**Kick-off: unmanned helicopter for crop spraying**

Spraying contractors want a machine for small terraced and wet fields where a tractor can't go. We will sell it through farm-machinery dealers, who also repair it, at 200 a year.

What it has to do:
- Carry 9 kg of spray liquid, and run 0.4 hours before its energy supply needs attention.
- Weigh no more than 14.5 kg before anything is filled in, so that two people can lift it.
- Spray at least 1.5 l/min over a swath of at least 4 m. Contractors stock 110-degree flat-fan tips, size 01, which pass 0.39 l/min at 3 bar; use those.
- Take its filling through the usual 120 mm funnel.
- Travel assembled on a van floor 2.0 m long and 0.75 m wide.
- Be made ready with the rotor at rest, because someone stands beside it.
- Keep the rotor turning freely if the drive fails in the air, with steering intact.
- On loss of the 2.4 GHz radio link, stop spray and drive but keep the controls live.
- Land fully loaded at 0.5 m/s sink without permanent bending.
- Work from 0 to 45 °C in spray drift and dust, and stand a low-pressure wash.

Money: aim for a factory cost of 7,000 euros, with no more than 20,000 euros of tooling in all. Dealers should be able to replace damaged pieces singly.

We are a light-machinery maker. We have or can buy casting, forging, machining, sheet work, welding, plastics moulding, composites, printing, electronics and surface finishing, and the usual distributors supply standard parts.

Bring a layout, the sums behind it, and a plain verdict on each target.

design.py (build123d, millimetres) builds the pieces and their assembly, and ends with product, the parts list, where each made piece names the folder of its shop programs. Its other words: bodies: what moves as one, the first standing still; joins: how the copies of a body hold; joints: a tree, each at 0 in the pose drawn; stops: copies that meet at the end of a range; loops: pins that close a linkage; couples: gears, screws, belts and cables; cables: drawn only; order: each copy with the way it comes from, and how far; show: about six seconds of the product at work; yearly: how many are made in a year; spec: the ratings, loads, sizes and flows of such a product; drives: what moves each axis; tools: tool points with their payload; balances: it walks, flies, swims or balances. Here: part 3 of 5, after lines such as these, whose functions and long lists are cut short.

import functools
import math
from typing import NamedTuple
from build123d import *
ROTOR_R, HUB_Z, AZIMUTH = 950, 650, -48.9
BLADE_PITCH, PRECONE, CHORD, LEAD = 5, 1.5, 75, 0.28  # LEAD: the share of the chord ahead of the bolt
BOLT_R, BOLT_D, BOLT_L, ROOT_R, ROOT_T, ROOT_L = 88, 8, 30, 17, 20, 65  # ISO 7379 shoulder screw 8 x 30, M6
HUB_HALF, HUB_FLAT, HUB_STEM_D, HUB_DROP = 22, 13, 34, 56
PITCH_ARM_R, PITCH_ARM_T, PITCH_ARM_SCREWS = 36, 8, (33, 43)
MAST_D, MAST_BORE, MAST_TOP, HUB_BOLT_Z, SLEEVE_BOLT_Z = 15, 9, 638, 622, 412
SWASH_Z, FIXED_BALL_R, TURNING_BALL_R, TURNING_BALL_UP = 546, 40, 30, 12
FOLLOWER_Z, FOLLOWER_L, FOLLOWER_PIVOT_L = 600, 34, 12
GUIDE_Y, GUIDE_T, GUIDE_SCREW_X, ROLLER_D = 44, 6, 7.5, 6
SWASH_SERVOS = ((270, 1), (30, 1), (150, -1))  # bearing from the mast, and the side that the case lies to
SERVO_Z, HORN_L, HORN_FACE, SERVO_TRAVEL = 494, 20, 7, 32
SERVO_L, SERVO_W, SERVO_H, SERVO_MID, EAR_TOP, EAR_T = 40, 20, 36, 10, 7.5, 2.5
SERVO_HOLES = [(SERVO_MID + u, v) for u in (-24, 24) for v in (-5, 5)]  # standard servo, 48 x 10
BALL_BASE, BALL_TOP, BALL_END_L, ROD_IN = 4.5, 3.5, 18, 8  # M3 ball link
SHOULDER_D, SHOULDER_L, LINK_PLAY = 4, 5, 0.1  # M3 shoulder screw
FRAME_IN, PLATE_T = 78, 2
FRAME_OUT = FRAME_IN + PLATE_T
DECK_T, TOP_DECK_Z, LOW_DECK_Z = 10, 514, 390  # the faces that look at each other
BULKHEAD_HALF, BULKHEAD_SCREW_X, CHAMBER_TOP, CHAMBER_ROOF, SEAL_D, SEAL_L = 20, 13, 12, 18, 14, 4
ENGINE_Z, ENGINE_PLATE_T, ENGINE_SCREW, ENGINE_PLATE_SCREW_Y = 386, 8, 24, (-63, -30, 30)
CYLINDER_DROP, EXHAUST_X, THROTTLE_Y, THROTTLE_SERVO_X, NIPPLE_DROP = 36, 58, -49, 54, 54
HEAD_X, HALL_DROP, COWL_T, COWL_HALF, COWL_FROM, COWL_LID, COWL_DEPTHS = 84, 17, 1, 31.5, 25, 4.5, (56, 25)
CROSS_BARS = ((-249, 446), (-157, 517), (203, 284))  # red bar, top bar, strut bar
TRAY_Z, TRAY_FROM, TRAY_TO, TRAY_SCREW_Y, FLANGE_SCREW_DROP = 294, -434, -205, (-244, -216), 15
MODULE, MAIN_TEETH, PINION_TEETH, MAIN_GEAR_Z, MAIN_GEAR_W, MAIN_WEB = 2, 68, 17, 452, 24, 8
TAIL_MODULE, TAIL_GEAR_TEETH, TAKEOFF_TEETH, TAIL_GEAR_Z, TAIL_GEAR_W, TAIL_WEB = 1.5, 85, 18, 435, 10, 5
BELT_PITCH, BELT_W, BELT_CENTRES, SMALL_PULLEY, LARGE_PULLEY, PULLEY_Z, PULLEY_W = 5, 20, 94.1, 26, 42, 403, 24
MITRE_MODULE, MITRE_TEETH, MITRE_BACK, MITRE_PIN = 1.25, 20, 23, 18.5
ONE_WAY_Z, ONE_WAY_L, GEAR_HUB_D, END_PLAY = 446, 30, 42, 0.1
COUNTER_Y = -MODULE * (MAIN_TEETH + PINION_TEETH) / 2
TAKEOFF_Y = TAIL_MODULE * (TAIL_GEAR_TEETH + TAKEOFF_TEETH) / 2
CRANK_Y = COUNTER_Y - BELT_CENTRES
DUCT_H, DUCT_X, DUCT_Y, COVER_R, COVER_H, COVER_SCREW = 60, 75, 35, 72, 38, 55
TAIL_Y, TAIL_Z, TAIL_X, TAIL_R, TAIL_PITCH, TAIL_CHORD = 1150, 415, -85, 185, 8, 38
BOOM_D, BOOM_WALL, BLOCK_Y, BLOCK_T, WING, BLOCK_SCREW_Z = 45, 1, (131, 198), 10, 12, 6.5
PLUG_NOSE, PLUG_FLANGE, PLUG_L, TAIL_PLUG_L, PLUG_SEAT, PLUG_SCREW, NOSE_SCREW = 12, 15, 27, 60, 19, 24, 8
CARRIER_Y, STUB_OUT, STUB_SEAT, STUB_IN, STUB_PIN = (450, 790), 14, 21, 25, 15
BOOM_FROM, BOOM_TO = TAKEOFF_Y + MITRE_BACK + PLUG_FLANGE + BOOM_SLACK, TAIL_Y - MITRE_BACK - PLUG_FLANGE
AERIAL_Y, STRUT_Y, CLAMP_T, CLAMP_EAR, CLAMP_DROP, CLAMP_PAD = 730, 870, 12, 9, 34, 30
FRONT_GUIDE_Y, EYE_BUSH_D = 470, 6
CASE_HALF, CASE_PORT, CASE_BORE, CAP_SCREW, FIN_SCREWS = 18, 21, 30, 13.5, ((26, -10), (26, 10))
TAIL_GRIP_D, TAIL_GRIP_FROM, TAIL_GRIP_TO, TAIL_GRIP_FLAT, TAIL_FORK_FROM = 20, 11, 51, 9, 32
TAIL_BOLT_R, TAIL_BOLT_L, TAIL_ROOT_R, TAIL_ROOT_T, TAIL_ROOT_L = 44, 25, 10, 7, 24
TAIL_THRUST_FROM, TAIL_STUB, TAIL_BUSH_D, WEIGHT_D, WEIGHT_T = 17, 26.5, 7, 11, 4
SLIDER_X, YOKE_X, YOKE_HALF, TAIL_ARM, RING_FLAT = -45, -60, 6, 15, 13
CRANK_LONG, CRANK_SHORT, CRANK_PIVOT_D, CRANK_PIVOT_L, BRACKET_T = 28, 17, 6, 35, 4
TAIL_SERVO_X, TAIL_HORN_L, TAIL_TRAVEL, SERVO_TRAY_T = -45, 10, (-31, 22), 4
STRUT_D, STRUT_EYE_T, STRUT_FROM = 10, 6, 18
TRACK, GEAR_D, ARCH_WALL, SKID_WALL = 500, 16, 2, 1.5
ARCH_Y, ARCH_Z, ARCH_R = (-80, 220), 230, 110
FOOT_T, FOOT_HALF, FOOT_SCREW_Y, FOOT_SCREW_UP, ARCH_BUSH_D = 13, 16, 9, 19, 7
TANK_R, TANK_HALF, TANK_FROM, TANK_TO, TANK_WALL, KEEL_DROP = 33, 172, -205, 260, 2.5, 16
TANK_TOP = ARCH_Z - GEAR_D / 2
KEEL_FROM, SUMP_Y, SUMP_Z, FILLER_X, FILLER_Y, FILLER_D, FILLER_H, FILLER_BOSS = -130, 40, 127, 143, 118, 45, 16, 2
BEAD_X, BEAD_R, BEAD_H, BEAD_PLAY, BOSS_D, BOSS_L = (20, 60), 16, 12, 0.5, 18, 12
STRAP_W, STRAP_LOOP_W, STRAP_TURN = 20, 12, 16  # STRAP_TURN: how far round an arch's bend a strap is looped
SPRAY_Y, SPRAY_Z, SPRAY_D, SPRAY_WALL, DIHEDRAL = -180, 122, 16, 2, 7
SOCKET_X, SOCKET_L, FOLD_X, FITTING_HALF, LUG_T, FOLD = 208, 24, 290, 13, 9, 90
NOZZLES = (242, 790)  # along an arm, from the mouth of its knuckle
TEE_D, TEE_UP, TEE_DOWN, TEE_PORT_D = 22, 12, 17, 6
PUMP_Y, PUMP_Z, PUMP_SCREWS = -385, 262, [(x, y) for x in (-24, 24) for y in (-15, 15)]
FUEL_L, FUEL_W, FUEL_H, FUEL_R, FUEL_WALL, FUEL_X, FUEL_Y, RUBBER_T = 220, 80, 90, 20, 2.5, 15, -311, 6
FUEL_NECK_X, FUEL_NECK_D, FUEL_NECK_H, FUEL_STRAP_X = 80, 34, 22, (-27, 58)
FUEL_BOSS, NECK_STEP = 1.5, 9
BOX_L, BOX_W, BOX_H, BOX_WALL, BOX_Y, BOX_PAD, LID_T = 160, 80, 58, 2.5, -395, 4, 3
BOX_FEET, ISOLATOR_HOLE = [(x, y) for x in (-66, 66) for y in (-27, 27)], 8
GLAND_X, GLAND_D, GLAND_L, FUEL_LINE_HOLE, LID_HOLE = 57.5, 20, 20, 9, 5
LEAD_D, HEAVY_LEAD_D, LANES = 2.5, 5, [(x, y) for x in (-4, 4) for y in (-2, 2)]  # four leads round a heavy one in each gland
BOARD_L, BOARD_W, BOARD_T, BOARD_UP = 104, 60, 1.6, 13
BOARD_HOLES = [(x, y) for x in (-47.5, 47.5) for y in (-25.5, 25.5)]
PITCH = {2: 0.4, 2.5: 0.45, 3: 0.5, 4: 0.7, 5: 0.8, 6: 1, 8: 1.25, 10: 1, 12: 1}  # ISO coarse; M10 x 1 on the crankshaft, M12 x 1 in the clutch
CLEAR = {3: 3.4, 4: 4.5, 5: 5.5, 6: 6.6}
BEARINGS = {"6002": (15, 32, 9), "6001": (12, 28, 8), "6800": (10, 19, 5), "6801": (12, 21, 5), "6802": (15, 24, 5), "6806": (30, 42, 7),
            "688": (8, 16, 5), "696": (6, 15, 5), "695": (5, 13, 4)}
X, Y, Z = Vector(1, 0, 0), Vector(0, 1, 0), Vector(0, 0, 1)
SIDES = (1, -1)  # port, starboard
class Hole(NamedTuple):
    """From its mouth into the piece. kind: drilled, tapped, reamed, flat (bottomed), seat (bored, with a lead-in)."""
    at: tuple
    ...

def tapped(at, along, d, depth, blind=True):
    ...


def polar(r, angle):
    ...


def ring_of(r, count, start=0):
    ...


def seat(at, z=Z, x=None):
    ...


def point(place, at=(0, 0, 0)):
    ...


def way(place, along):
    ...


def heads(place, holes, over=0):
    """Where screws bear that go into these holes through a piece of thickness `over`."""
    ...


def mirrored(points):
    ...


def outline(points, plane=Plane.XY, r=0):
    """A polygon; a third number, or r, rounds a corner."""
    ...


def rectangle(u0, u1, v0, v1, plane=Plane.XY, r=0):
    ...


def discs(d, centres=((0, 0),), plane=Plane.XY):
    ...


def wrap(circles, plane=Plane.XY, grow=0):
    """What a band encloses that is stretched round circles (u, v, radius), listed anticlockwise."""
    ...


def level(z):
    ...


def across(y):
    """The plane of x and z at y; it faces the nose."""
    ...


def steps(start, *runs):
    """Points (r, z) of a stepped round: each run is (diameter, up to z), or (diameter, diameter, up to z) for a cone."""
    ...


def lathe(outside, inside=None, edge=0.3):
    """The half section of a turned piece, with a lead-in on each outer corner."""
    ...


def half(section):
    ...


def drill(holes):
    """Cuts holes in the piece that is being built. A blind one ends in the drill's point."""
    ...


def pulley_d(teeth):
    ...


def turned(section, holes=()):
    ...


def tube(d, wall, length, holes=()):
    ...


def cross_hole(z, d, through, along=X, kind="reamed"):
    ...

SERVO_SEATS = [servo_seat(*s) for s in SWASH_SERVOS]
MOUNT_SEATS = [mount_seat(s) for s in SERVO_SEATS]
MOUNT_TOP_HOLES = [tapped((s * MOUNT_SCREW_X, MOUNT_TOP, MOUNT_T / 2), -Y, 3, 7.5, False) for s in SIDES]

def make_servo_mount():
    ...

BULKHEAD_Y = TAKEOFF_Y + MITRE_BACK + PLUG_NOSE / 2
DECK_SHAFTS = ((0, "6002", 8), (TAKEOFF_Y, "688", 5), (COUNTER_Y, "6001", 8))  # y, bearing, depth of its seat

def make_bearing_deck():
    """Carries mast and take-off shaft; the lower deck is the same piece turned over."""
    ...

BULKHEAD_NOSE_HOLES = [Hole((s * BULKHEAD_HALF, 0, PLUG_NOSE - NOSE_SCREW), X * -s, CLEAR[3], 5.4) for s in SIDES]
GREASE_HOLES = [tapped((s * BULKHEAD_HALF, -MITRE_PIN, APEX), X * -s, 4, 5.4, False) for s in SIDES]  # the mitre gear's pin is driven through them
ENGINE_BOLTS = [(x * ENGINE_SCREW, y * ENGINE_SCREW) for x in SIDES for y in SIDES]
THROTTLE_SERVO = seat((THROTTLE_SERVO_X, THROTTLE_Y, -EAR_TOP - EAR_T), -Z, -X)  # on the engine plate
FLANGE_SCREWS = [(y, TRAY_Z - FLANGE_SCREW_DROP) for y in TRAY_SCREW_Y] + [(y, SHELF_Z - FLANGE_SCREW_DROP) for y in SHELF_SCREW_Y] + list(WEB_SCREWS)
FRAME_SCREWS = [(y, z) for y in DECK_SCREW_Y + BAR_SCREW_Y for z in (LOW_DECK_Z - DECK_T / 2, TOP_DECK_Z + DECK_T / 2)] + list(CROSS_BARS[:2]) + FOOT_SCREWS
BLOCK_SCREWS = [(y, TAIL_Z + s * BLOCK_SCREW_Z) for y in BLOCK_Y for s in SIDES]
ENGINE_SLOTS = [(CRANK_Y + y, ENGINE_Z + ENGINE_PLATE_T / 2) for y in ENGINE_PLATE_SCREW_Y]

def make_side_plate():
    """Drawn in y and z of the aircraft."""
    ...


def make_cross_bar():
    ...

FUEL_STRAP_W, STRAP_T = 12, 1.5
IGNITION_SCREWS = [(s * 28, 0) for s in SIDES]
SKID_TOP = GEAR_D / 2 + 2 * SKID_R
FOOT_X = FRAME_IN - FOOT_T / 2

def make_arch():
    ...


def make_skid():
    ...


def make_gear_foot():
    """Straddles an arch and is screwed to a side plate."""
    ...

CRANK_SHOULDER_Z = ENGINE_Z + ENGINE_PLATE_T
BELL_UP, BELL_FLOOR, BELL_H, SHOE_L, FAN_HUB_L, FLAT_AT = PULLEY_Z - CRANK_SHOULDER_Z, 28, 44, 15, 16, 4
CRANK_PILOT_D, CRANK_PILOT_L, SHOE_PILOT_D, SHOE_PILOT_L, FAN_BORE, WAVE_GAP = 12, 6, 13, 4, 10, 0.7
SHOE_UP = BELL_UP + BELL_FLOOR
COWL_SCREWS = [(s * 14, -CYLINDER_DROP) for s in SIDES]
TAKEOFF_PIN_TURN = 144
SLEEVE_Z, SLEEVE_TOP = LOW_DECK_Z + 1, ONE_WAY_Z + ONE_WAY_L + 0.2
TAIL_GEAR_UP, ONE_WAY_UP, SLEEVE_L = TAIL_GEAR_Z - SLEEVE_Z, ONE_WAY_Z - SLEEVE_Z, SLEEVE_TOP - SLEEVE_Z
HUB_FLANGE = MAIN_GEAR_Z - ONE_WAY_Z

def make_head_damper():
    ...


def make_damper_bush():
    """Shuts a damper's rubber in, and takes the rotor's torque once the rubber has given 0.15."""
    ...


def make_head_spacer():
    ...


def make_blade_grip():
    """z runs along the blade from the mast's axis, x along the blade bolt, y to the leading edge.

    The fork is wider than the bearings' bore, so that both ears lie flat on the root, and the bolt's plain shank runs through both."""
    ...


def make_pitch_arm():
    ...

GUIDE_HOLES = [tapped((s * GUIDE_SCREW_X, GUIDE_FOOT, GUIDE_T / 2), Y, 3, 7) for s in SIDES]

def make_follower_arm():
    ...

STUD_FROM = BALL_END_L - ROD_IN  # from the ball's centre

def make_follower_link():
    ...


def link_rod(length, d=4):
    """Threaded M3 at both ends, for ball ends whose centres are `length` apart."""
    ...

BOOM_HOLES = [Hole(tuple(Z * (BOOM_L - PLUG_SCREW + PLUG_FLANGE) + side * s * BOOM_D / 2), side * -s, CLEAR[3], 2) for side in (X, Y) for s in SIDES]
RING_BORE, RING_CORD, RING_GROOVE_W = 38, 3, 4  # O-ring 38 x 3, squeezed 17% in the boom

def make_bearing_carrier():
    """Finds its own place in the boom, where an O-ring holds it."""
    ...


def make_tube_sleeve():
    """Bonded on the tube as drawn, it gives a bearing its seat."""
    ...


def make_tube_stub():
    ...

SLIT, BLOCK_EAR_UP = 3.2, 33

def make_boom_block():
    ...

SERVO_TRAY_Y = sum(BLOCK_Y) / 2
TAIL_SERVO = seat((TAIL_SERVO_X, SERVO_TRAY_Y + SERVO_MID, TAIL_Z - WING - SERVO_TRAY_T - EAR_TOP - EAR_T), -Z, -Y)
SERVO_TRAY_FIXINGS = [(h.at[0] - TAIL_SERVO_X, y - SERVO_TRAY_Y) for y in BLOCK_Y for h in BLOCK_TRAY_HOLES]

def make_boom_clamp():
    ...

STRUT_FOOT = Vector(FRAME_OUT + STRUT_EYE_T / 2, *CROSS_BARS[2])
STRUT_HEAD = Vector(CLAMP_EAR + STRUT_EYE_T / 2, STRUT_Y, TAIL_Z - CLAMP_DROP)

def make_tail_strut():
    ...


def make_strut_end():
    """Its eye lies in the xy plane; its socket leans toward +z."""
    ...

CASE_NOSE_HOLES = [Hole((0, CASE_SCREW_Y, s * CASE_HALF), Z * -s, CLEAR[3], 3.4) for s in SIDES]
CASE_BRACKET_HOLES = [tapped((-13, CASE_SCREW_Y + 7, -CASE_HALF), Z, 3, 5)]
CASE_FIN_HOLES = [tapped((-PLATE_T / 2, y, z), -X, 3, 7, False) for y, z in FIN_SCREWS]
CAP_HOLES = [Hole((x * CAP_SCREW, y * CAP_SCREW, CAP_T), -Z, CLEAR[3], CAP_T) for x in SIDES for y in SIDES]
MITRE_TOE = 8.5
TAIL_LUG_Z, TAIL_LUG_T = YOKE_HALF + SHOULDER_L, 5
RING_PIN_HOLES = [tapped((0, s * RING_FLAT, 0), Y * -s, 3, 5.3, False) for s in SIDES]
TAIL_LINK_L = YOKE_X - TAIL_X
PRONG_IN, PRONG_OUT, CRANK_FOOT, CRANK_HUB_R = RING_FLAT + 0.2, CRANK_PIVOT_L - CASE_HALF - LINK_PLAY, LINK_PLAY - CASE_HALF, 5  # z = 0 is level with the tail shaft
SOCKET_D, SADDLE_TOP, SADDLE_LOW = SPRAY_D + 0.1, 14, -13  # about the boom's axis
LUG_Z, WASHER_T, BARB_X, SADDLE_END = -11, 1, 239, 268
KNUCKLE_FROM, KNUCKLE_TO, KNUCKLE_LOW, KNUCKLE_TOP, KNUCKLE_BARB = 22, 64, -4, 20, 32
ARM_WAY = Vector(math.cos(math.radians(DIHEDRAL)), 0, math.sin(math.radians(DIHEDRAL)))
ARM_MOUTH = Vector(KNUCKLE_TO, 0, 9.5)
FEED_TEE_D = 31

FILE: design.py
def make_power_board():
    with BuildPart() as piece:
        extrude(rectangle(-BOARD_L / 2, BOARD_L / 2, -BOARD_W / 2, BOARD_W / 2), BOARD_T)
        extrude(discs(3.2, BOARD_HOLES), BOARD_T, mode=Mode.SUBTRACT)
    return piece.part


# ======== Ball links: the places of their balls, and the rods between them
ROTOR = Pos(0, 0, HUB_Z) * Rot(0, 0, AZIMUTH)
HALVES = [ROTOR, ROTOR * Rot(0, 0, 180)]
GRIPS = [h * Rot(-BLADE_PITCH, 0, 0) * seat((0, 0, 0), X, Z) for h in HALVES]
ENGINE = Pos(0, CRANK_Y, ENGINE_Z)
TAIL = Pos(0, TAIL_Y, TAIL_Z)
BELL_CRANK = TAIL * Pos(SLIDER_X, -CRANK_LONG, 0)
TAIL_HORN = seat(point(TAIL_SERVO), -Z, -X)
THROTTLE_HORN = seat(point(ENGINE * THROTTLE_SERVO), -Z, Y)
THROTTLE_LEVER = seat(point(THROTTLE_HORN) - X * THROTTLE_SERVO_X, -Z, Y)
RING_DROP = SWASH_Z + TURNING_BALL_UP - HUB_Z
HORN_BALL = Pos(-HORN_L, 0, HORN_FACE + BALL_BASE)
SERVO_LINKS = [(s * HORN_BALL, seat((*polar(FIXED_BALL_R, a), SWASH_Z), Vector(polar(1, a)))) for s, (a, _) in zip(SERVO_SEATS, SWASH_SERVOS)]
PITCH_LINKS = [(h * seat((0, -TURNING_BALL_R, RING_DROP), -Y), g * seat((0, PITCH_ARM_R, 0), Y)) for h, g in zip(HALVES, GRIPS)]
PUSHROD_LINK = (TAIL_HORN * Pos(-TAIL_HORN_L, 0, HORN_FACE + BALL_BASE), BELL_CRANK * Pos(CRANK_SHORT, 0, BALL_BASE - PRONG_IN))
THROTTLE_LINK = (THROTTLE_HORN * HORN_BALL, THROTTLE_LEVER * HORN_BALL)
FOLLOWER_LINKS = [(h * seat((TURNING_BALL_R, 0, RING_DROP), X), h * seat((FOLLOWER_L, 0, FOLLOWER_Z - HUB_Z), Y)) for h in HALVES]
LINKS = [*SERVO_LINKS, *PITCH_LINKS, PUSHROD_LINK, THROTTLE_LINK]


def span(link):
    return point(link[1]) - point(link[0])


def rod_seat(link):
    return seat(point(link[0]), span(link))


def end_seat(ball, other):
    along, axis = span((ball, other)).normalized(), way(ball, Z)
    return seat(point(ball), axis - along * axis.dot(along), along)


BALLS = [ball for link in LINKS for ball in link] + [link[0] for link in FOLLOWER_LINKS]
BALL_ENDS = [end_seat(*pair) for link in LINKS for pair in (link, link[::-1])] + [end_seat(*link) for link in FOLLOWER_LINKS]
SERVO_ROD, PITCH_ROD, THROTTLE_ROD = (link_rod(span(link).length) for link in (SERVO_LINKS[0], PITCH_LINKS[0], THROTTLE_LINK))
PUSHROD = link_rod(span(PUSHROD_LINK).length, 5)


def make_servo_rod():
    return turned(SERVO_ROD)


def make_pitch_rod():
    return turned(PITCH_ROD)


def make_throttle_rod():
    return turned(THROTTLE_ROD)


def make_pushrod():
    return turned(PUSHROD)


GUIDE_FOOT_T = 2 * STRUT_EYE_T


def make_pushrod_guide(y=AERIAL_Y):
    """Hangs on a boom clamp's bolt, which is its x axis."""
    rod = point(PUSHROD_LINK[0]) + span(PUSHROD_LINK) * ((y - point(PUSHROD_LINK[0]).Y) / span(PUSHROD_LINK).Y)
    eye = (rod.X, rod.Z - TAIL_Z + CLAMP_DROP)
    with BuildPart() as piece:
        extrude(rectangle(-CLAMP_EAR - GUIDE_FOOT_T, -CLAMP_EAR, -6, 5, Plane.XZ, 1), 6, both=True)
        extrude(wrap([(*eye, 7), (-CLAMP_EAR - 6, 0, 4)], across(-4.5)), 3)
        extrude(discs(8.5, [eye], Plane.XZ), 10, both=True, mode=Mode.SUBTRACT)
        drill([Hole((-CLAMP_EAR, 0, 0), -X, EYE_BUSH_D + 0.2, GUIDE_FOOT_T)])
    return piece.part


def make_front_pushrod_guide():
    return make_pushrod_guide(FRONT_GUIDE_Y)


# ======== Bought parts, by their outsides
def hexagon(across_flats, z):
    return outline(ring_of(across_flats / math.sqrt(3), 6), level(z))


@functools.cache
def cap_screw(d, length):  # ISO 4762
    head, key = {3: (5.5, 2.5), 4: (7, 3), 5: (8.5, 4), 6: (10, 5)}[d]
    with BuildPart() as piece:
        revolve(half([(0, -length), (0.38 * d, -length), (d / 2, 0.12 * d - length), (d / 2, 0), (head / 2, 0), (head / 2, 0.9 * d), (0.45 * head, d), (0, d)]), Axis.Z)
        extrude(hexagon(key, 0.45 * d), d, mode=Mode.SUBTRACT)
    return piece.part


@functools.cache
def button_screw(d, length):  # ISO 7380
    with BuildPart() as piece:
        revolve(half([(0, -length), (0.38 * d, -length), (d / 2, 0.12 * d - length), (d / 2, 0), (0.95 * d, 0), (0.95 * d, 0.08 * d), (0.8 * d, 0.3 * d),
                      (0.42 * d, 0.55 * d), (0, 0.55 * d)]), Axis.Z)
        extrude(hexagon(0.63 * d, 0.2 * d), d, mode=Mode.SUBTRACT)
    return piece.part


def tapping_screw(length):  # 2.9 mm, pan head
    with BuildPart() as piece:
        revolve(half([(0, -length), (0.3, -length), (1.45, 2.3 - length), (1.45, 0), (2.75, 0), (2.75, 1.4), (1.8, 2.4), (0, 2.4)]), Axis.Z)
        for u, v in ((1.4, 0.35), (0.35, 1.4)):
            extrude(rectangle(-u, u, -v, v, level(1.1)), 2, mode=Mode.SUBTRACT)
    return piece.part


SHOULDER_SCREWS = {"Pivot screw, thread lock": (SHOULDER_D, SHOULDER_L, 3, 4.5), "Follower screw, thread lock": (SHOULDER_D, FOLLOWER_PIVOT_L, 3, 4.5),
                   "Blade bolt": (BOLT_D, BOLT_L, 6, 11), "Tail blade bolt": (SHOULDER_D, TAIL_BOLT_L, 3, 7),
                   "Crank screw, thread lock": (CRANK_PIVOT_D, CRANK_PIVOT_L, 5, 9.5)}  # the shoulder's diameter and length, and the thread's


def shoulder_screw(d, length, size, threaded):  # ISO 7379; its origin is where the shoulder ends
    head, high, key = {4: (6.5, 3, 2), 6: (10, 4.5, 3), 8: (13, 5.5, 4)}[d]
    with BuildPart() as piece:
        revolve(half(lathe(steps(-threaded, (size, 0), (d - 0.02, length), (head, length + high)), edge=0)), Axis.Z)
        extrude(hexagon(key, length + 0.4 * high), high, mode=Mode.SUBTRACT)
    return piece.part


@functools.cache
def lock_nut(d):  # ISO 10511
    flats, body, height = {3: (5.5, 2.4, 4), 4: (7, 3.2, 5), 5: (8, 4.7, 6.2), 6: (10, 5.2, 7)}[d]
    with BuildPart() as piece:
        extrude(hexagon(flats, 0), body)
        revolve(half(lathe(steps(body, (0.94 * flats, 0.8 * flats, height)), edge=0)), Axis.Z)
        extrude(discs(d), height, mode=Mode.SUBTRACT)
    return piece.part


def washer(bore, d, thick):
    return tube(d, (d - bore) / 2, thick)


def dowel(d, length):  # ISO 2338
    return turned(lathe(steps(0, (d, length)), edge=0.1 * d))


def spring_pin(d, length):  # ISO 8750, a little over the size of its hole
    return turned(lathe(steps(0, (d + 0.04, length)), steps(0, (0.4 * d, length)), 0.08 * d))


def bearing(name):
    """Inner and outer ring; the clutch bell's and the tail grips' show their row of balls."""
    bore, d, width = BEARINGS[name]
    land, race, near, far = bore + 0.32 * (d - bore), bore + 0.18 * (d - bore), 0.35 * width, 0.65 * width
    groove, row = ([(land, near - 0.03), (race, far + 0.03)], [(land + 0.6, near), (race + 0.06, far)]) if name in ("6802", "695") else ([], [])
    return [turned(lathe(steps(0, *groove, (land, width)), steps(0, (bore, width)), 0.2)), turned(lathe(steps(0, (d, width)), steps(0, *row, (land + 0.6, width)), 0.2))]


def thrust_bearing(bore, d, height):
    """Shaft washer with the cage, and housing washer."""
    plate = 0.27 * height
    return [turned(lathe(steps(plate, (d - 1.5, height - plate), (d - 0.2, height)), steps(plate, (bore, height)), 0)), washer(bore + 0.3, d, plate)]


def spherical_bearing():  # GE15C
    with BuildPart() as ball:
        Sphere(11)
        Box(22, 22, 12, mode=Mode.INTERSECT)
        Cylinder(MAST_D / 2, 12, mode=Mode.SUBTRACT)
    with BuildPart() as race:
        Cylinder(13, 9)
        Sphere(11.03, mode=Mode.SUBTRACT)
    return ball.part, race.part


def ball_link():
    """The ball with its collar, and the end that swivels on it."""
    with BuildPart() as ball:
        Sphere(3.5)
        revolve(half(lathe(steps(-BALL_BASE, (6, -4), (6, 4.2, -3.2), (4.2, BALL_TOP)), edge=0)), Axis.Z)
        Cylinder(1.55, 12, mode=Mode.SUBTRACT)
    with BuildPart() as end:
        extrude(wrap([(0, 0, 5.5), (8, 0, 2.8)]), 1.5, both=True)
        revolve(outline([(6.5, 0), (6.5, 1.4), (9.5, 3), (BALL_END_L, 3), (BALL_END_L, 1.5), (STUD_FROM - 1.5, 1.5), (STUD_FROM - 1.5, 0)]), Axis.X)
        Sphere(3.53, mode=Mode.SUBTRACT)
        extrude(discs(3, plane=Plane.YZ.offset(STUD_FROM - 1.5)), BALL_END_L, mode=Mode.SUBTRACT)
    return ball.part, end.part


def servo_case():
    with BuildPart() as piece:
        extrude(rectangle(SERVO_MID - SERVO_L / 2, SERVO_MID + SERVO_L / 2, -SERVO_W / 2, SERVO_W / 2, r=2), -SERVO_H)
        extrude(rectangle(SERVO_MID - 27, SERVO_MID + 27, -9, 9, level(-EAR_TOP), 1.5), -EAR_T)
        extrude(discs(CLEAR[3], SERVO_HOLES), -SERVO_H, mode=Mode.SUBTRACT)
        extrude(discs(6), -8, mode=Mode.SUBTRACT)
    return piece.part


def servo_output(length, shaft=8):
    """The splined shaft with the horn that comes with it, which points to -x."""
    with BuildPart() as piece:
        extrude(wrap([(0, 0, 3.8), (-length, 0, 3.4)], level(HORN_FACE)), -4)
        extrude(discs(12, plane=level(HORN_FACE)), -4)
        revolve(half(lathe(steps(-shaft, (5.94, HORN_FACE), (5, HORN_FACE + 1.2)), edge=0)), Axis.Z)
        extrude(discs(3, [(-length, 0)]), HORN_FACE, mode=Mode.SUBTRACT)
    return piece.part


def horn_thread(length):
    return thread(False, 3, (-length, 0, HORN_FACE), (-length, 0, HORN_FACE - 4))


def thread(male, d, start, end, pitch=None):
    return {"male": male, "d": d, "pitch": pitch or PITCH[d], "from": list(start), "to": list(end)}


def threads(holes):
    return [thread(False, h.d, h.at, Vector(h.at) + h.along * h.depth) for h in holes]


def blade_section(x, chord, lead, thick):
    """A symmetric aerofoil across x, its leading edge at y = -lead."""
    depth = lambda u: max(5 * thick * (0.2969 * u ** 0.5 - 0.126 * u - 0.3516 * u ** 2 + 0.2843 * u ** 3 - 0.1015 * u ** 4), 0) + 0.3 * u
    top = [(x, chord * u - lead, depth(u)) for u in (0.008, 0.03, 0.08, 0.16, 0.3, 0.5, 0.75, 1)]
    low = [(x, y, -z) for _, y, z in reversed(top)]
    return Wire([Edge.make_spline([Vector(p) for p in top]), Edge.make_line(top[-1], low[0]),
                 Edge.make_spline([Vector(p) for p in low]), Edge.make_line(low[-1], top[0])])


def blade(length, chord, thick, root_r, root_t, neck, bolt, cone):
    """x runs to the tip from the bolt. The root is set at the precone, and is flat as far as its neck."""
    lead, root = LEAD * chord, Rot(0, cone, 0)
    corners = [point(root, (neck, y * root_r, z * root_t / 2)) for y, z in ((-1, 1), (1, 1), (1, -1), (-1, -1))]
    sections = [Wire.make_polygon(corners), blade_section(neck + 1.2 * chord, chord, lead, thick), blade_section(length - 0.6 * chord, chord, lead, thick),
                blade_section(length - 0.2 * chord, 0.85 * chord, 0.6 * lead, 0.85 * thick), blade_section(length, 0.55 * chord, -0.1 * lead, 0.55 * thick)]
    with BuildPart() as piece:
        with BuildSketch(Plane(root)):
            Circle(root_r)
            Rectangle(neck, 2 * root_r, align=(Align.MIN, Align.CENTER))
            Circle(bolt / 2 + 0.02, mode=Mode.SUBTRACT)
        extrude(amount=root_t / 2, both=True)
        add(Solid.make_loft(sections, ruled=True))
    return piece.part


def main_rotor_blade():
    return blade(ROTOR_R - BOLT_R, CHORD, 0.13 * CHORD, ROOT_R, ROOT_T, ROOT_L, BOLT_D, PRECONE)


def tail_rotor_blade():
    return blade(TAIL_R - TAIL_BOLT_R, TAIL_CHORD, 0.115 * TAIL_CHORD, TAIL_ROOT_R, TAIL_ROOT_T, TAIL_ROOT_L, SHOULDER_D, 0)


EXHAUST_Y, MUFFLER_Y, MUFFLER_DROP, CARB_DROP, CARB_TOP, CARB_FRONT, CARB_D, STARTER_D, STARTER_DROP = 33, 62, 74, 48, -34, -58, 30, 44, 128
ENGINE_HOLES = [tapped((*p, 0), -Z, 5, 8) for p in ENGINE_BOLTS]
HEAD_HOLES = [tapped((s * HEAD_X, *p), X * -s, 4, 8.5) for s in SIDES for p in COWL_SCREWS]
EXHAUST_HOLES = [tapped((s * EXHAUST_X + u, EXHAUST_Y, -CYLINDER_DROP), -Y, 4, 9) for s in SIDES for u in (-13, 13)]


def engine():
    """Flat twin with carburettor, plugs, Hall sensor and, underneath, its starter; its origin is the middle of its mounting face."""
    cylinders = Axis((0, 0, -CYLINDER_DROP), X)
    fins = [p for x in range(36, HEAD_X, 6) for p in ((x - 1, 20), (x - 1, 30), (x + 1, 30), (x + 1, 20))]
    side = [(0, 20), *fins, (HEAD_X, 20), (HEAD_X, 8), (HEAD_X + 4, 8), (HEAD_X + 4, 4.5), (HEAD_X + 16, 4.5), (HEAD_X + 16, 0)]
    with BuildPart() as piece:
        extrude(rectangle(-31, 31, -31, 31, r=4), -60)
        revolve(half(lathe(steps(-STARTER_DROP, (STARTER_D - 4, STARTER_D, 2 - STARTER_DROP), (STARTER_D, -70), (STARTER_D, 60, -62), (60, -1), (31.96, 6)), edge=0)), Axis.Z)
        revolve(outline(side[1:] + mirrored(side[1:]), level(-CYLINDER_DROP)), cylinders)
        for s in SIDES:
            extrude(rectangle(s * EXHAUST_X - 18.5, s * EXHAUST_X + 18.5, -CYLINDER_DROP - 10, -CYLINDER_DROP + 10, across(EXHAUST_Y), 4), EXHAUST_Y - 10)
        extrude(discs(13, [(s * EXHAUST_X, -CYLINDER_DROP) for s in SIDES], across(EXHAUST_Y)), 15, mode=Mode.SUBTRACT)
        extrude(rectangle(-16, 16, -CARB_DROP - 14, CARB_TOP, across(CARB_FRONT), 3), CARB_FRONT + 22)
        extrude(discs(CARB_D, [(0, -CARB_DROP)], across(CARB_FRONT)), 7)
        extrude(discs(11, [(0, THROTTLE_Y)], level(CARB_TOP)), CARB_TOP * -1 - 24)
        extrude(discs(6, [(0, THROTTLE_Y)], level(-24)), -10, mode=Mode.SUBTRACT)
        extrude(discs(4, [(THROTTLE_Y, -NIPPLE_DROP)], Plane.YZ), 24)
        extrude(rectangle(-7, 7, 24, 36, level(-HALL_DROP)), 5, both=True)
        extrude(discs(15, plane=level(6)), -66, mode=Mode.SUBTRACT)
        extrude(discs(48, plane=level(-20.9)), -30.2, mode=Mode.SUBTRACT)
        drill(ENGINE_HOLES + EXHAUST_HOLES + HEAD_HOLES)
    return piece.part


CRANK_THREAD = (ENGINE_PLATE_T + CRANK_PILOT_L, ENGINE_PLATE_T + 20)


def crankshaft():
    return turned(lathe(steps(-59, (14.94, -51), (44, -21), (14.94, ENGINE_PLATE_T), (CRANK_PILOT_D, CRANK_THREAD[0]), (10, CRANK_THREAD[1])), edge=0))


def air_filter():
    """A foam element on a rubber elbow, which is stretched over the carburettor's mouth; z points forward, x to starboard."""
    with BuildPart() as piece:
        revolve(half(lathe(steps(0, (36, 25), (36, 30, 28)), edge=0)), Axis.Z)
        extrude(discs(22, [(0, 15)], Plane.YZ), 27)
        revolve(Pos(0, 0, 7) * outline([(26, 0), (72, 0), (72, 22, 4), (26, 22, 4)]), Axis((0, 0, 7), X))
        extrude(discs(CARB_D - 1), 25, mode=Mode.SUBTRACT)
        extrude(discs(17, [(0, 15)], Plane.YZ), 62, mode=Mode.SUBTRACT)
    return piece.part


def throttle_lever():
    with BuildPart() as piece:
        extrude(wrap([(0, 0, 5), (-HORN_L, 0, 3.5)], level(HORN_FACE)), -4)
        extrude(discs(5.94, plane=level(HORN_FACE)), 16)
        extrude(discs(3, [(-HORN_L, 0)]), HORN_FACE, mode=Mode.SUBTRACT)
    return piece.part


def muffler():
    with BuildPart() as piece:
        for wall, mode in ((0, Mode.ADD), (1.2, Mode.SUBTRACT)):
            can = [(wall - 74, 0), (74 - wall, 0), (74 - wall, 25 - wall, 6 - wall), (wall - 74, 25 - wall, 6 - wall)]
            revolve(Pos(0, MUFFLER_Y, -MUFFLER_DROP) * outline(can), Axis((0, MUFFLER_Y, -MUFFLER_DROP), X), mode=mode)
            extrude(discs(16 - 2 * wall, [(MUFFLER_Y, -MUFFLER_DROP)], Plane.YZ), 104, mode=mode)
            for s in SIDES:
                x = s * EXHAUST_X
                if not wall:
                    extrude(wrap([(x - 13, -CYLINDER_DROP, 5.5), (x, -CYLINDER_DROP - 0.1, 10), (x + 13, -CYLINDER_DROP, 5.5), (x, -CYLINDER_DROP + 0.1, 10)], across(EXHAUST_Y + 5)), 5)
                with BuildLine() as header:
                    FilletPolyline((x, EXHAUST_Y, -CYLINDER_DROP), (x, MUFFLER_Y - 2, -CYLINDER_DROP), (x, MUFFLER_Y - 2, 8 - MUFFLER_DROP), radius=12)
                sweep(discs(16 - 2 * wall, [(x, -CYLINDER_DROP)], across(EXHAUST_Y)), header.wire(), mode=mode)
        drill([Hole(h.at, Y, CLEAR[4], 5) for h in EXHAUST_HOLES])
    return piece.part


def plug_cap():
    with BuildPart() as piece:
        revolve(half(lathe(steps(0, (18, 14), (18, 12, 19)), steps(0, (8.7, 11), (0, 19)), 0)), Axis.Z)
        extrude(discs(10, [(0, 10)], Plane.YZ.offset(6)), 16)
    return piece.part


def clutch_shoes():
    """As in flight, flung out into the liner; at idle its springs hold the shoes 0.4 clear of it."""
    with BuildPart() as piece:
        revolve(half(lathe(steps(0, (17.6, 2), (54.07, SHOE_L)), edge=0)), Axis.Z)
        with BuildSketch(level(2)):
            with PolarLocations(22, 2):
                Rectangle(12, 7)
            with PolarLocations(0, 2):
                SlotArc(Edge.make_circle(15, start_angle=5, end_angle=140), 2)
        extrude(amount=SHOE_L, mode=Mode.SUBTRACT)
        revolve(half(lathe(steps(0, (SHOE_PILOT_D, SHOE_PILOT_L + 2.5), (12, SHOE_L)), edge=0)), Axis.Z, mode=Mode.SUBTRACT)
    return piece.part


def drive_belt():
    pulleys = [(0, 0, pulley_d(SMALL_PULLEY) / 2), (0, BELT_CENTRES, pulley_d(LARGE_PULLEY) / 2)]
    lean = math.asin((pulleys[1][2] - pulleys[0][2]) / BELT_CENTRES)
    teeth = [(s * ((pulleys[0][2] - 0.5) * math.cos(lean) + run * math.sin(lean)), run * math.cos(lean) - pulleys[0][2] * math.sin(lean))
             for s in SIDES for run in range(14, 80, BELT_PITCH)]
    with BuildPart() as piece:
        extrude(wrap(pulleys, grow=1.7), BELT_W)
        extrude(wrap(pulleys), BELT_W, mode=Mode.SUBTRACT)
        extrude(discs(3, teeth), BELT_W)
    return piece.part


def mitre_gear(bore):
    """Its apex is the origin, its back lies toward -z, and a tooth stands on +x."""
    cone, m, toe = MITRE_MODULE * MITRE_TEETH / math.sqrt(2), MITRE_MODULE, 0.69
    on = lambda up, f=1: (f * (cone + up) / math.sqrt(2), f * (up - cone) / math.sqrt(2))
    flank = [(-1.4 * m, 0.97 * m), (-0.6 * m, 0.89 * m), (0, 0.72 * m), (0.5 * m, 0.52 * m), (0.95 * m, 0.28 * m)]
    tooth = flank + [(up, -w) for up, w in reversed(flank)]
    ends = [Wire.make_polygon([(on(up, f)[0], f * w, on(up, f)[1]) for up, w in tooth]) for f in (0.995, toe + 0.005)]
    with BuildPart() as piece:
        revolve(half([(bore / 2, -MITRE_BACK), (bore / 2 + 1.2, -MITRE_BACK), (bore / 2 + 1.2, 0.5 - MITRE_BACK), (9.5, 0.5 - MITRE_BACK), (9.5, on(-3 * m)[1]),
                      on(-3 * m), on(-1.25 * m), on(-1.25 * m, toe), on(-2.4 * m, toe), (bore / 2 + 1.5, -MITRE_TOE - 2), (bore / 2 + 1.5, -MITRE_TOE), (bore / 2, -MITRE_TOE)]), Axis.Z)
        with PolarLocations(0, MITRE_TEETH):
            add(Solid.make_loft(ends, ruled=True))
        drill([cross_hole(-MITRE_PIN, 2.5, 19)])
    return piece.part


PUMP_HOLES = [tapped((*p, 0), -Z, 4, 9, False) for p in PUMP_SCREWS]
PUMP_DROP, PORT_X, PORT_Y, PORT_DROP = TRAY_Z - PLATE_T - PUMP_Z, 54, -10, 40


def spray_pump():
    with BuildPart() as piece:
        extrude(rectangle(-31, 31, -21, 21, r=5), -9)
        extrude(rectangle(-25, 25, -PUMP_DROP - 23, -8, across(10), 9), 34)
        extrude(discs(38, [(0, -PUMP_DROP - 2)], across(-24)), 7)
        extrude(discs(42, [(0, -PUMP_DROP)], across(82)), 72)
        for d, x in ((15, 40), (6.4, PORT_X)):
            extrude(discs(d, [(PORT_Y, -PORT_DROP)], Plane.YZ), x, both=True)
        extrude(discs(4, [(PORT_Y, -PORT_DROP)], Plane.YZ), PORT_X, both=True, mode=Mode.SUBTRACT)
        drill(PUMP_HOLES)
    return piece.part


BARB_L = 16


def hose_barb():
    with BuildPart() as piece:
        extrude(hexagon(9, 0), 4)
        revolve(half(lathe(steps(-6, (6, 8), (6.6, 5.6, 12), (6.6, 5.4, BARB_L)), edge=0)), Axis.Z)
        Cylinder(1.9, 2 * BARB_L, mode=Mode.SUBTRACT)
    return piece.part


def hose_clip(d):
    """An ear clamp, as closed on its hose."""
    with BuildPart() as piece:
        extrude(discs(d + 1.2), d / 2 + 1)
        extrude(rectangle(0, d / 2 + 3, -1.8, 1.8, r=0.8), d / 2 + 1)
        extrude(discs(d), d, mode=Mode.SUBTRACT)
    return piece.part


def spray_nozzle():  # body, cap and the tip that is set under it are drawn as one
    """Its inlet enters the tube's hole, and so places and turns a tee while this is bonded."""
    inlet = TEE_DOWN - SPRAY_D / 2 + SPRAY_WALL
    with BuildPart() as piece:
        extrude(hexagon(13, 0), -5)
        revolve(half(lathe(steps(-16, (6, 12, -6), (12, 0), (8, 8), (TEE_PORT_D - 0.2, inlet)), edge=0)), Axis.Z)
        revolve(half(lathe(steps(-16, (1, -13), (4, inlet)), edge=0)), Axis.Z, mode=Mode.SUBTRACT)
        extrude(outline([(-0.8, -16), (0.8, -16), (0, -14.5)], Plane.YZ), 6, both=True, mode=Mode.SUBTRACT)
    return piece.part


OUTLET_L, OUTLET_D = 20, 14


def tank_boss():
    """Spun onto the sump like a filler neck."""
    return turned(lathe(steps(-BOSS_L, (BOSS_D + 4, -2), (BOSS_D + 8, 0), (BOSS_D, TANK_WALL)), steps(-BOSS_L, (OUTLET_D, TANK_WALL)), 0))


def tank_outlet():
    with BuildPart() as piece:
        extrude(hexagon(19, 0), -5)
        revolve(half(lathe(steps(-OUTLET_L, (5.4, 6.6, -14), (6, -5), (OUTLET_D, BOSS_L + 2), (12, 36)), edge=0)), Axis.Z)
        revolve(half(lathe(steps(-OUTLET_L, (4, 3), (9, 34)), edge=0)), Axis.Z, mode=Mode.SUBTRACT)
        for z in (17, 23, 29):
            drill([cross_hole(z, 3.5, 15, along, "drilled") for along in (X, Y)])
    return piece.part


def filler_neck(d, height):
    """Its flange is spun onto the tank until both melt."""
    return turned(lathe(steps(-TANK_WALL, (d - NECK_STEP, 0), (d + 6, 2), (d, height)), steps(-TANK_WALL, (d - NECK_STEP - 4, height)), 0))

def screw_cap(neck, depth, d, height, nipple=False):
    """Its origin is on the neck's rim."""
    with BuildPart() as piece:
        revolve(half(lathe(steps(-depth, (d, height - depth - 3), (d, d - 6, height - depth)), steps(-depth, (neck, 0), (1.5, height - depth)), 0)), Axis.Z)
        extrude(discs(2.4, ring_of(d / 2 + 0.4, 18, 10), level(-depth)), height - 4, mode=Mode.SUBTRACT)
        if nipple:
            extrude(discs(4, [(0, 3.5)], Plane.XZ), d / 2 + 7)
    return piece.part


def block(length, width, height, holes=()):
    with BuildPart() as piece:
        extrude(rectangle(-length / 2, length / 2, -width / 2, width / 2, r=3), height)
        drill(holes)
    return piece.part


IGNITION_HOLES = [tapped((*p, 0), Z, 4, 7.5) for p in IGNITION_SCREWS]


def band(circles, plane, width, thick):
    with BuildPart() as piece:
        extrude(wrap(circles, plane, thick), width / 2, both=True)
        extrude(wrap(circles, plane), width / 2, both=True, mode=Mode.SUBTRACT)
    return piece.part


def tank_strap():  # its quarter twist under each loop is not drawn
    """Runs under the tank, and is looped round the arch over it at both ends."""
    side, top, keel = TANK_HALF - TANK_R, TANK_TOP - TANK_R, TANK_TOP - TANK_R - KEEL_DROP
    bend, slope = Vector(TRACK / 2 - ARCH_R, 0, ARCH_Z - ARCH_R), math.degrees(math.atan((KEEL_DROP - 2) / side))
    loops = [seat((s * bend.X, 0, bend.Z)) * Rot(0, s * STRAP_TURN, 0) * seat((0, 0, ARCH_R), X) for s in SIDES]
    x, _, z = point(loops[0])
    port = [(side, top - 2, TANK_R), (side, top, TANK_R), (x - 1, z + 2, 1)]
    with BuildPart() as piece:
        add(band([(0, keel, TANK_R)] + port + mirrored(port), Plane.XZ, STRAP_W - 1, 2))
        extrude(rectangle(-TRACK, TRACK, -STRAP_W, STRAP_W, level(z)), STRAP_W, mode=Mode.SUBTRACT)
        for place in loops:
            extrude(discs(GEAR_D + 4.4, plane=Plane(place)), STRAP_LOOP_W / 2, both=True)
            extrude(discs(GEAR_D + 0.4, plane=Plane(place)), STRAP_LOOP_W, both=True, mode=Mode.SUBTRACT)
        extrude(rectangle(60, 92, -STRAP_W / 2 - 3, STRAP_W / 2 + 3, Plane(Pos(0, 0, keel) * Rot(0, -slope, 0)).offset(-TANK_R - 1), 3), -8)  # its buckle
    return piece.part


def tray_strap(width, height, r):
    """Round what lies on a tray, and through its slots."""
    side = [(width / 2 - 0.5, 0.5 - PLATE_T, 0.5), (width / 2 - r, height - r, r)]
    return band(side + mirrored(side), Plane.YZ, FUEL_STRAP_W, STRAP_T)


def grommet(hole, wall):
    return turned(lathe(steps(-1.5, (hole + 3.5, 0), (hole, wall), (hole + 3.5, wall + 1.5)), steps(-1.5, (hole - 3, wall + 1.5)), 0))


ISOLATOR_LOW, EYELET_T = 3, 0.8


def isolator():
    """The rubber, which sits in the tray with its top face at z = 0, and the eyelet that the screw is tightened on."""
    low = -BOX_PAD - PLATE_T - ISOLATOR_LOW
    return [turned(lathe(steps(low, (12, -BOX_PAD - PLATE_T), (ISOLATOR_HOLE, -BOX_PAD), (12, 0)), steps(low, (4.5, 0)), 0)),
            turned(lathe(steps(low - EYELET_T, (11, low), (4.5, 0)), steps(low - EYELET_T, (3.1, 0)), 0))]


def cable_gland():
    """Body and lock nut; the body bears on z = 0, with its thread up."""
    with BuildPart() as body:
        revolve(half(lathe(steps(-GLAND_L, (16, 23, 5 - GLAND_L), (23, -6), (GLAND_D, 9)), edge=0)), Axis.Z)
        extrude(hexagon(24, 0), -3)
        extrude(hexagon(24, -8), -6)
        extrude(discs(15, plane=level(-8)), GLAND_L, mode=Mode.SUBTRACT)
        extrude(discs(LEAD_D + 0.05, LANES), -GLAND_L, mode=Mode.SUBTRACT)
        extrude(discs(HEAVY_LEAD_D + 0.05), -GLAND_L, mode=Mode.SUBTRACT)
    with BuildPart() as nut:
        extrude(hexagon(24, 0), 5)
        extrude(discs(GLAND_D), 5, mode=Mode.SUBTRACT)
    return body.part, nut.part


def lip_seal():  # DIN 3760; its lip is toward -z
    return turned(lathe(steps(0, (SEAL_D + 0.1, SEAL_L)), steps(0, (9, 7.9, 1), (7.9, 1.4), (7.9, 9, 2.5), (9, SEAL_L)), 0))


def o_ring():
    with BuildPart() as piece:
        Torus((RING_BORE + RING_CORD) / 2, RING_CORD / 2)
    return piece.part


def rocker_switch():
    with BuildPart() as piece:
        extrude(rectangle(-10.5, 10.5, -7.5, 7.5), 2)
        extrude(rectangle(-9.5, 9.5, -6.35, 6.35), -11)
        extrude(outline([(-7.85, 2), (8.3, 2), (8.3, 3.1), (0, 3.1), (-8.3, 5.1)], Plane.XZ), 5, both=True)
        for x in (-3.5, 3.5):
            extrude(rectangle(x - 0.4, x + 0.4, -2.4, 2.4), -17.1)
    return piece.part


def aerial():
    return turned([(0, 0), (25, 0), (25, 12, 8), (0, 12)])


# ======== Where the pieces lie
def meshing(gear_angle, gear_teeth, pinion_teeth, toward):
    """The angle of a pinion that lies at the bearing `toward` from its gear."""
    return toward + 180 + 180 / pinion_teeth - (gear_angle - toward) * gear_teeth / pinion_teeth


def on_plates(spots, out=FRAME_OUT):
    return [seat((s * out, y, z), X * s) for s in SIDES for y, z in spots]


def shifted(places, z):
    return [p * Pos(0, 0, z) for p in places]


def turned_over(places):
    return [p * Rot(180, 0, 0) for p in places]


TOP_DECK, LOW_DECK = Pos(0, 0, TOP_DECK_Z), Pos(0, 0, LOW_DECK_Z) * Rot(0, 180, 0)
DECK_BEARINGS = {b: [deck * Pos(0, y, depth - BEARINGS[b][2]) for deck in (LOW_DECK, TOP_DECK)] for y, b, depth in DECK_SHAFTS}
BULKHEAD = seat((0, BULKHEAD_Y + PLUG_NOSE / 2, TAIL_Z), -Y, X)
TURNED = Rot(0, 0, AZIMUTH)
SLEEVE_AT, GEAR_HUB_AT = Pos(0, 0, SLEEVE_Z) * TURNED, Pos(0, 0, ONE_WAY_Z) * Rot(0, 0, -90)
MAIN_GEAR, TAIL_GEAR = GEAR_HUB_AT * Pos(0, 0, HUB_FLANGE), SLEEVE_AT * Pos(0, 0, TAIL_GEAR_UP)
COUNTER = Pos(0, COUNTER_Y, LOW_DECK_Z) * Rot(0, 0, meshing(-90, MAIN_TEETH, PINION_TEETH, -90))
TAKEOFF = Pos(0, TAKEOFF_Y, LOW_DECK_Z) * Rot(0, 0, meshing(AZIMUTH, TAIL_GEAR_TEETH, TAKEOFF_TEETH, 90))
CRANK = Pos(0, CRANK_Y, CRANK_SHOULDER_Z)
BELL_AT = CRANK * Pos(0, 0, BELL_UP)
FAN = CRANK * Pos(0, 0, SHOE_UP + SHOE_L)
COVER = CRANK * Pos(0, 0, DUCT_H)
SWASH, SWASH_CENTRE = Pos(0, 0, SWASH_Z), Pos(0, 0, SWASH_Z + TURNING_BALL_UP)
MAST_BOLTS = [SLEEVE_AT * seat((0, 10.8, SLEEVE_BOLT_Z - SLEEVE_Z), Y), ROTOR * seat((0, HUB_FLAT, HUB_BOLT_Z - HUB_Z), Y)]
MAST_NUTS = [b * Pos(0, 0, -grip) * Rot(180, 0, 0) for b, grip in zip(MAST_BOLTS, (21.6, 2 * HUB_FLAT))]
PITCH_ARMS = [g * seat((PITCH_ARM_T / 2, 0, 0), -X, Z) for g in GRIPS]
FOLLOWER_PIVOTS = [h * seat((0, HUB_FLAT, FOLLOWER_Z - HUB_Z), Y) for h in HALVES]
ELBOW_PIVOTS = [h * seat((FOLLOWER_L, FOLLOWER_PIVOT_L / 2, FOLLOWER_Z - HUB_Z), -Y) for h in HALVES]
GUIDE = seat((0, GUIDE_Y + GUIDE_T, SWASH_Z), -Y, X)
ROLLER = seat((0, GUIDE_Y + GUIDE_T / 2, SWASH_Z), Y)
TUBE_X = way(Rot(0, 180 / MITRE_TEETH, 0), -Z)  # the torque tube's pins; its gears show a gap to their mates
TUBE_ENDS = [seat((0, TAKEOFF_Y + MITRE_BACK, TAIL_Z), Y, TUBE_X), seat((0, TAIL_Y - MITRE_BACK, TAIL_Z), -Y, TUBE_X)]
PLUGS = [seat(point(end), way(end, Z), X) for end in TUBE_ENDS]
MITRES = [TAKEOFF * Rot(0, 0, TAKEOFF_PIN_TURN) * Pos(0, 0, TAIL_Z - LOW_DECK_Z), *[end * Pos(0, 0, -MITRE_BACK) * Rot(180, 0, 0) for end in TUBE_ENDS]]
BOOM = seat((0, BOOM_FROM, TAIL_Z), Y, X)
CARRIERS = [seat((0, y, TAIL_Z), -Y, X) for y in CARRIER_Y]
BLOCKS = [seat((0, y + BLOCK_T / 2, TAIL_Z), -Y, X) for y in BLOCK_Y]
CLAMPS = [seat((0, y + CLAMP_T / 2, TAIL_Z), -Y, X) for y in (AERIAL_Y, STRUT_Y, FRONT_GUIDE_Y)]
ROD_GUIDES = [Pos(0, y, TAIL_Z - CLAMP_DROP) for y in (AERIAL_Y, FRONT_GUIDE_Y)]
SERVO_TRAY = Pos(TAIL_SERVO_X, SERVO_TRAY_Y, TAIL_Z - WING - SERVO_TRAY_T)
TAIL_AXIS = TAIL * seat((0, 0, 0), X, Y)
CAP = TAIL * seat((-CASE_HALF, 0, 0), -X, Y)
TAIL_HALVES = [TAIL * Pos(TAIL_X, 0, 0) * Rot(turn, 0, 0) for turn in (0, 180)]
TAIL_GRIPS = [h * Rot(0, 0, -TAIL_PITCH) for h in TAIL_HALVES]
SLIDER_AT = TAIL * seat((SLIDER_X, 0, 0), -X, -Y)
YOKE_PIVOTS = [h * Pos(TAIL_LINK_L, TAIL_ARM, YOKE_HALF) for h in TAIL_HALVES]
LUG_PIVOTS = [h * seat((0, TAIL_ARM, TAIL_LUG_Z), -Z) for h in TAIL_HALVES]
CRANK_PIVOT = BELL_CRANK * Pos(0, 0, -CASE_HALF)
PIVOTS, FOLLOWER_SCREWS = YOKE_PIVOTS + LUG_PIVOTS + heads(SLIDER_AT, RING_PIN_HOLES), FOLLOWER_PIVOTS + ELBOW_PIVOTS
BLADE_BOLTS, TAIL_BLADE_BOLTS = ([g * seat((0, 0, r), X, Z) for g in grips] for grips, r in ((GRIPS, BOLT_R), (TAIL_GRIPS, TAIL_BOLT_R)))
TAIL_CLAMP = TAIL_GRIP_FLAT + WEIGHT_T
STRUTS = [[Vector(s * p.X, p.Y, p.Z) for p in (STRUT_FOOT, STRUT_HEAD)] for s in SIDES]
STRUT_ENDS = [seat(a, X * (b - a).X, (0, (b - a).Y, (b - a).Z)) for strut in STRUTS for a, b in (strut, strut[::-1])]
EYE_BUSH_AT = shifted(STRUT_ENDS, -STRUT_EYE_T / 2) + [g * seat((-CLAMP_EAR - x, 0, 0), -X) for g in ROD_GUIDES for x in (0, STRUT_EYE_T)]
FEET = [seat((s * (FRAME_IN - FOOT_T), y, ARCH_Z), X * s, Y * s) for s in SIDES for y in ARCH_Y]
FOOT_BOLTS = [seat((s * FOOT_X, y - 12, ARCH_Z), -Y) for s in SIDES for y in ARCH_Y]
HINGES = [Pos(s * FOLD_X, SPRAY_Y, SPRAY_Z) * Rot(0, 0, 90 - 90 * s) for s in SIDES]
STOPS = [h * Rot(0, 0, 180 + s * FOLD / 2) for h, s in zip(HINGES, SIDES)]
ARMS = [h * seat(ARM_MOUTH, ARM_WAY.cross(Y), ARM_WAY) for h in HINGES]
FEED_TEE_AT = Pos(0, SPRAY_Y, SPRAY_Z)
TEES = [arm * Pos(run, 0, 0) for run in NOZZLES for arm in ARMS]
BARBS = [*[h * Pos(BARB_X - FOLD_X, 0, SADDLE_TOP) for h in HINGES], *[h * Pos(KNUCKLE_BARB, 0, KNUCKLE_TOP) for h in HINGES],
         FEED_TEE_AT * seat((0, FEED_TEE_D / 2 - 1, 0), Y)]
SADDLE_CAPS = [seat((s * TRACK / 2, SPRAY_Y, SKID_TOP), -Y, X) for s in SIDES]
OUTLET = Pos(0, SUMP_Y, SUMP_Z - BOSS_L)
BOX = Pos(0, BOX_Y, TRAY_Z + BOX_PAD)
LID = BOX * Pos(0, 0, BOX_H)
ISOLATORS, GLANDS = [BOX * Pos(*p, 0) for p in BOX_FEET], [BOX * Pos(s * GLAND_X, 0, 0) for s in SIDES]
FUEL_TANK = Pos(FUEL_X, FUEL_Y, TRAY_Z + RUBBER_T)
PUMP = Pos(0, PUMP_Y, TRAY_Z - PLATE_T)
FUEL_CAP = FUEL_TANK * Pos(FUEL_NECK_X, 0, FUEL_H + FUEL_NECK_H)
HOSE_CLIP_AT = shifted(BARBS, 10) + [PUMP * seat((s * (PORT_X - 8), PORT_Y, -PORT_DROP), X * s, -Z) for s in SIDES] + [OUTLET * seat((0, 0, -9), -Z)]
FUEL_CLIP_AT = [FUEL_CAP * seat((0, -23, 3.5), -Y, Z), ENGINE * seat((19, THROTTLE_Y, -NIPPLE_DROP), X, -Z)]
SERVOS = [*SERVO_SEATS, ENGINE * THROTTLE_SERVO, TAIL_SERVO]
PLUG_CAPS = [ENGINE * seat((s * (HEAD_X + 5), 0, -CYLINDER_DROP), X * s, Y) for s in SIDES]
BATTERY_PLUG = seat((-FRAME_OUT, -88, 262), -X, Y)

# Screws by their use; z points out of the head.
FRAME_SCREW_AT = on_plates(FRAME_SCREWS + ENGINE_SLOTS + FLANGE_SCREWS + BLOCK_SCREWS)
FLANGE_NUT_AT = turned_over(on_plates(FLANGE_SCREWS, FRAME_IN - PLATE_T))
STRUT_SCREW_AT = on_plates(CROSS_BARS[2:], FRAME_OUT + STRUT_EYE_T)
SERVO_SCREW_AT = [s * Pos(*p, -EAR_TOP) for s in SERVOS for p in SERVO_HOLES]
MOUNT_SCREW_AT = [p for m in MOUNT_SEATS for p in heads(m, MOUNT_TOP_HOLES, DECK_T)] + heads(GUIDE, GUIDE_HOLES, DECK_T)
BOOM_SCREW_AT, PLUG_SCREW_AT, GREASE_PLUG_AT = heads(BOOM, BOOM_HOLES), heads(BULKHEAD, BULKHEAD_NOSE_HOLES), heads(BULKHEAD, GREASE_HOLES)
COWL_SCREW_AT = heads(ENGINE, HEAD_HOLES, COWL_T)
CLAMP_BOLT_AT = [seat((CLAMP_EAR, y, TAIL_Z + BLOCK_EAR_UP), X) for y in BLOCK_Y]
EYE_BOLT_AT = [seat((x, y, TAIL_Z - CLAMP_DROP), X) for x, y in ((CLAMP_EAR, AERIAL_Y), (CLAMP_EAR + STRUT_EYE_T, STRUT_Y), (CLAMP_EAR, FRONT_GUIDE_Y))]
CLAMP_NUT_AT = ([p * Pos(0, 0, -2 * CLAMP_EAR) * Rot(180, 0, 0) for p in CLAMP_BOLT_AT]
                + [p * Pos(0, 0, -2 * (CLAMP_EAR + STRUT_EYE_T)) * Rot(180, 0, 0) for p in EYE_BOLT_AT])
CASE_SCREW_AT = (heads(CAP, CAP_HOLES) + heads(TAIL, CASE_FIN_HOLES, PLATE_T) + heads(TAIL, CASE_NOSE_HOLES[:1]) + heads(TAIL, CASE_BRACKET_HOLES, BRACKET_T))
TRAY_SCREW_AT = [SERVO_TRAY * seat((*p, 0), -Z) for p in SERVO_TRAY_FIXINGS]
PIN_AT = [m * seat((-9, 0, -MITRE_PIN), X) for m in (*MITRES, TAIL_AXIS)]
TUBE_PIN_AT = [end * seat((-5, 0, STUB_SEAT + STUB_PIN), X) for end in TUBE_ENDS]
HORN_BALLS, RING_BALLS = (1, 3, 5, 11, 12, 13, 14), (2, 4, 6, 7, 8, 9, 10, 15, 16)  # copies of Link ball

if __name__ == "__main__":
    side_plate, deck, mount, cross_bar, foot = make_side_plate(), make_bearing_deck(), make_servo_mount(), make_cross_bar(), make_gear_foot()
    arch, skid, grip, pitch_arm, damper_bush = make_arch(), make_skid(), make_blade_grip(), make_pitch_arm(), make_damper_bush()
    damper, head_spacer, follower_arm, follower_link = make_head_damper(), make_head_spacer(), make_follower_arm(), make_follower_link()
    servo_rod, pitch_rod, tube_sleeve, carrier, stub = make_servo_rod(), make_pitch_rod(), make_tube_sleeve(), make_bearing_carrier(), make_tube_stub()
    boom_block, boom_clamp, strut, strut_end = make_boom_block(), make_boom_clamp(), make_tail_strut(), make_strut_end()
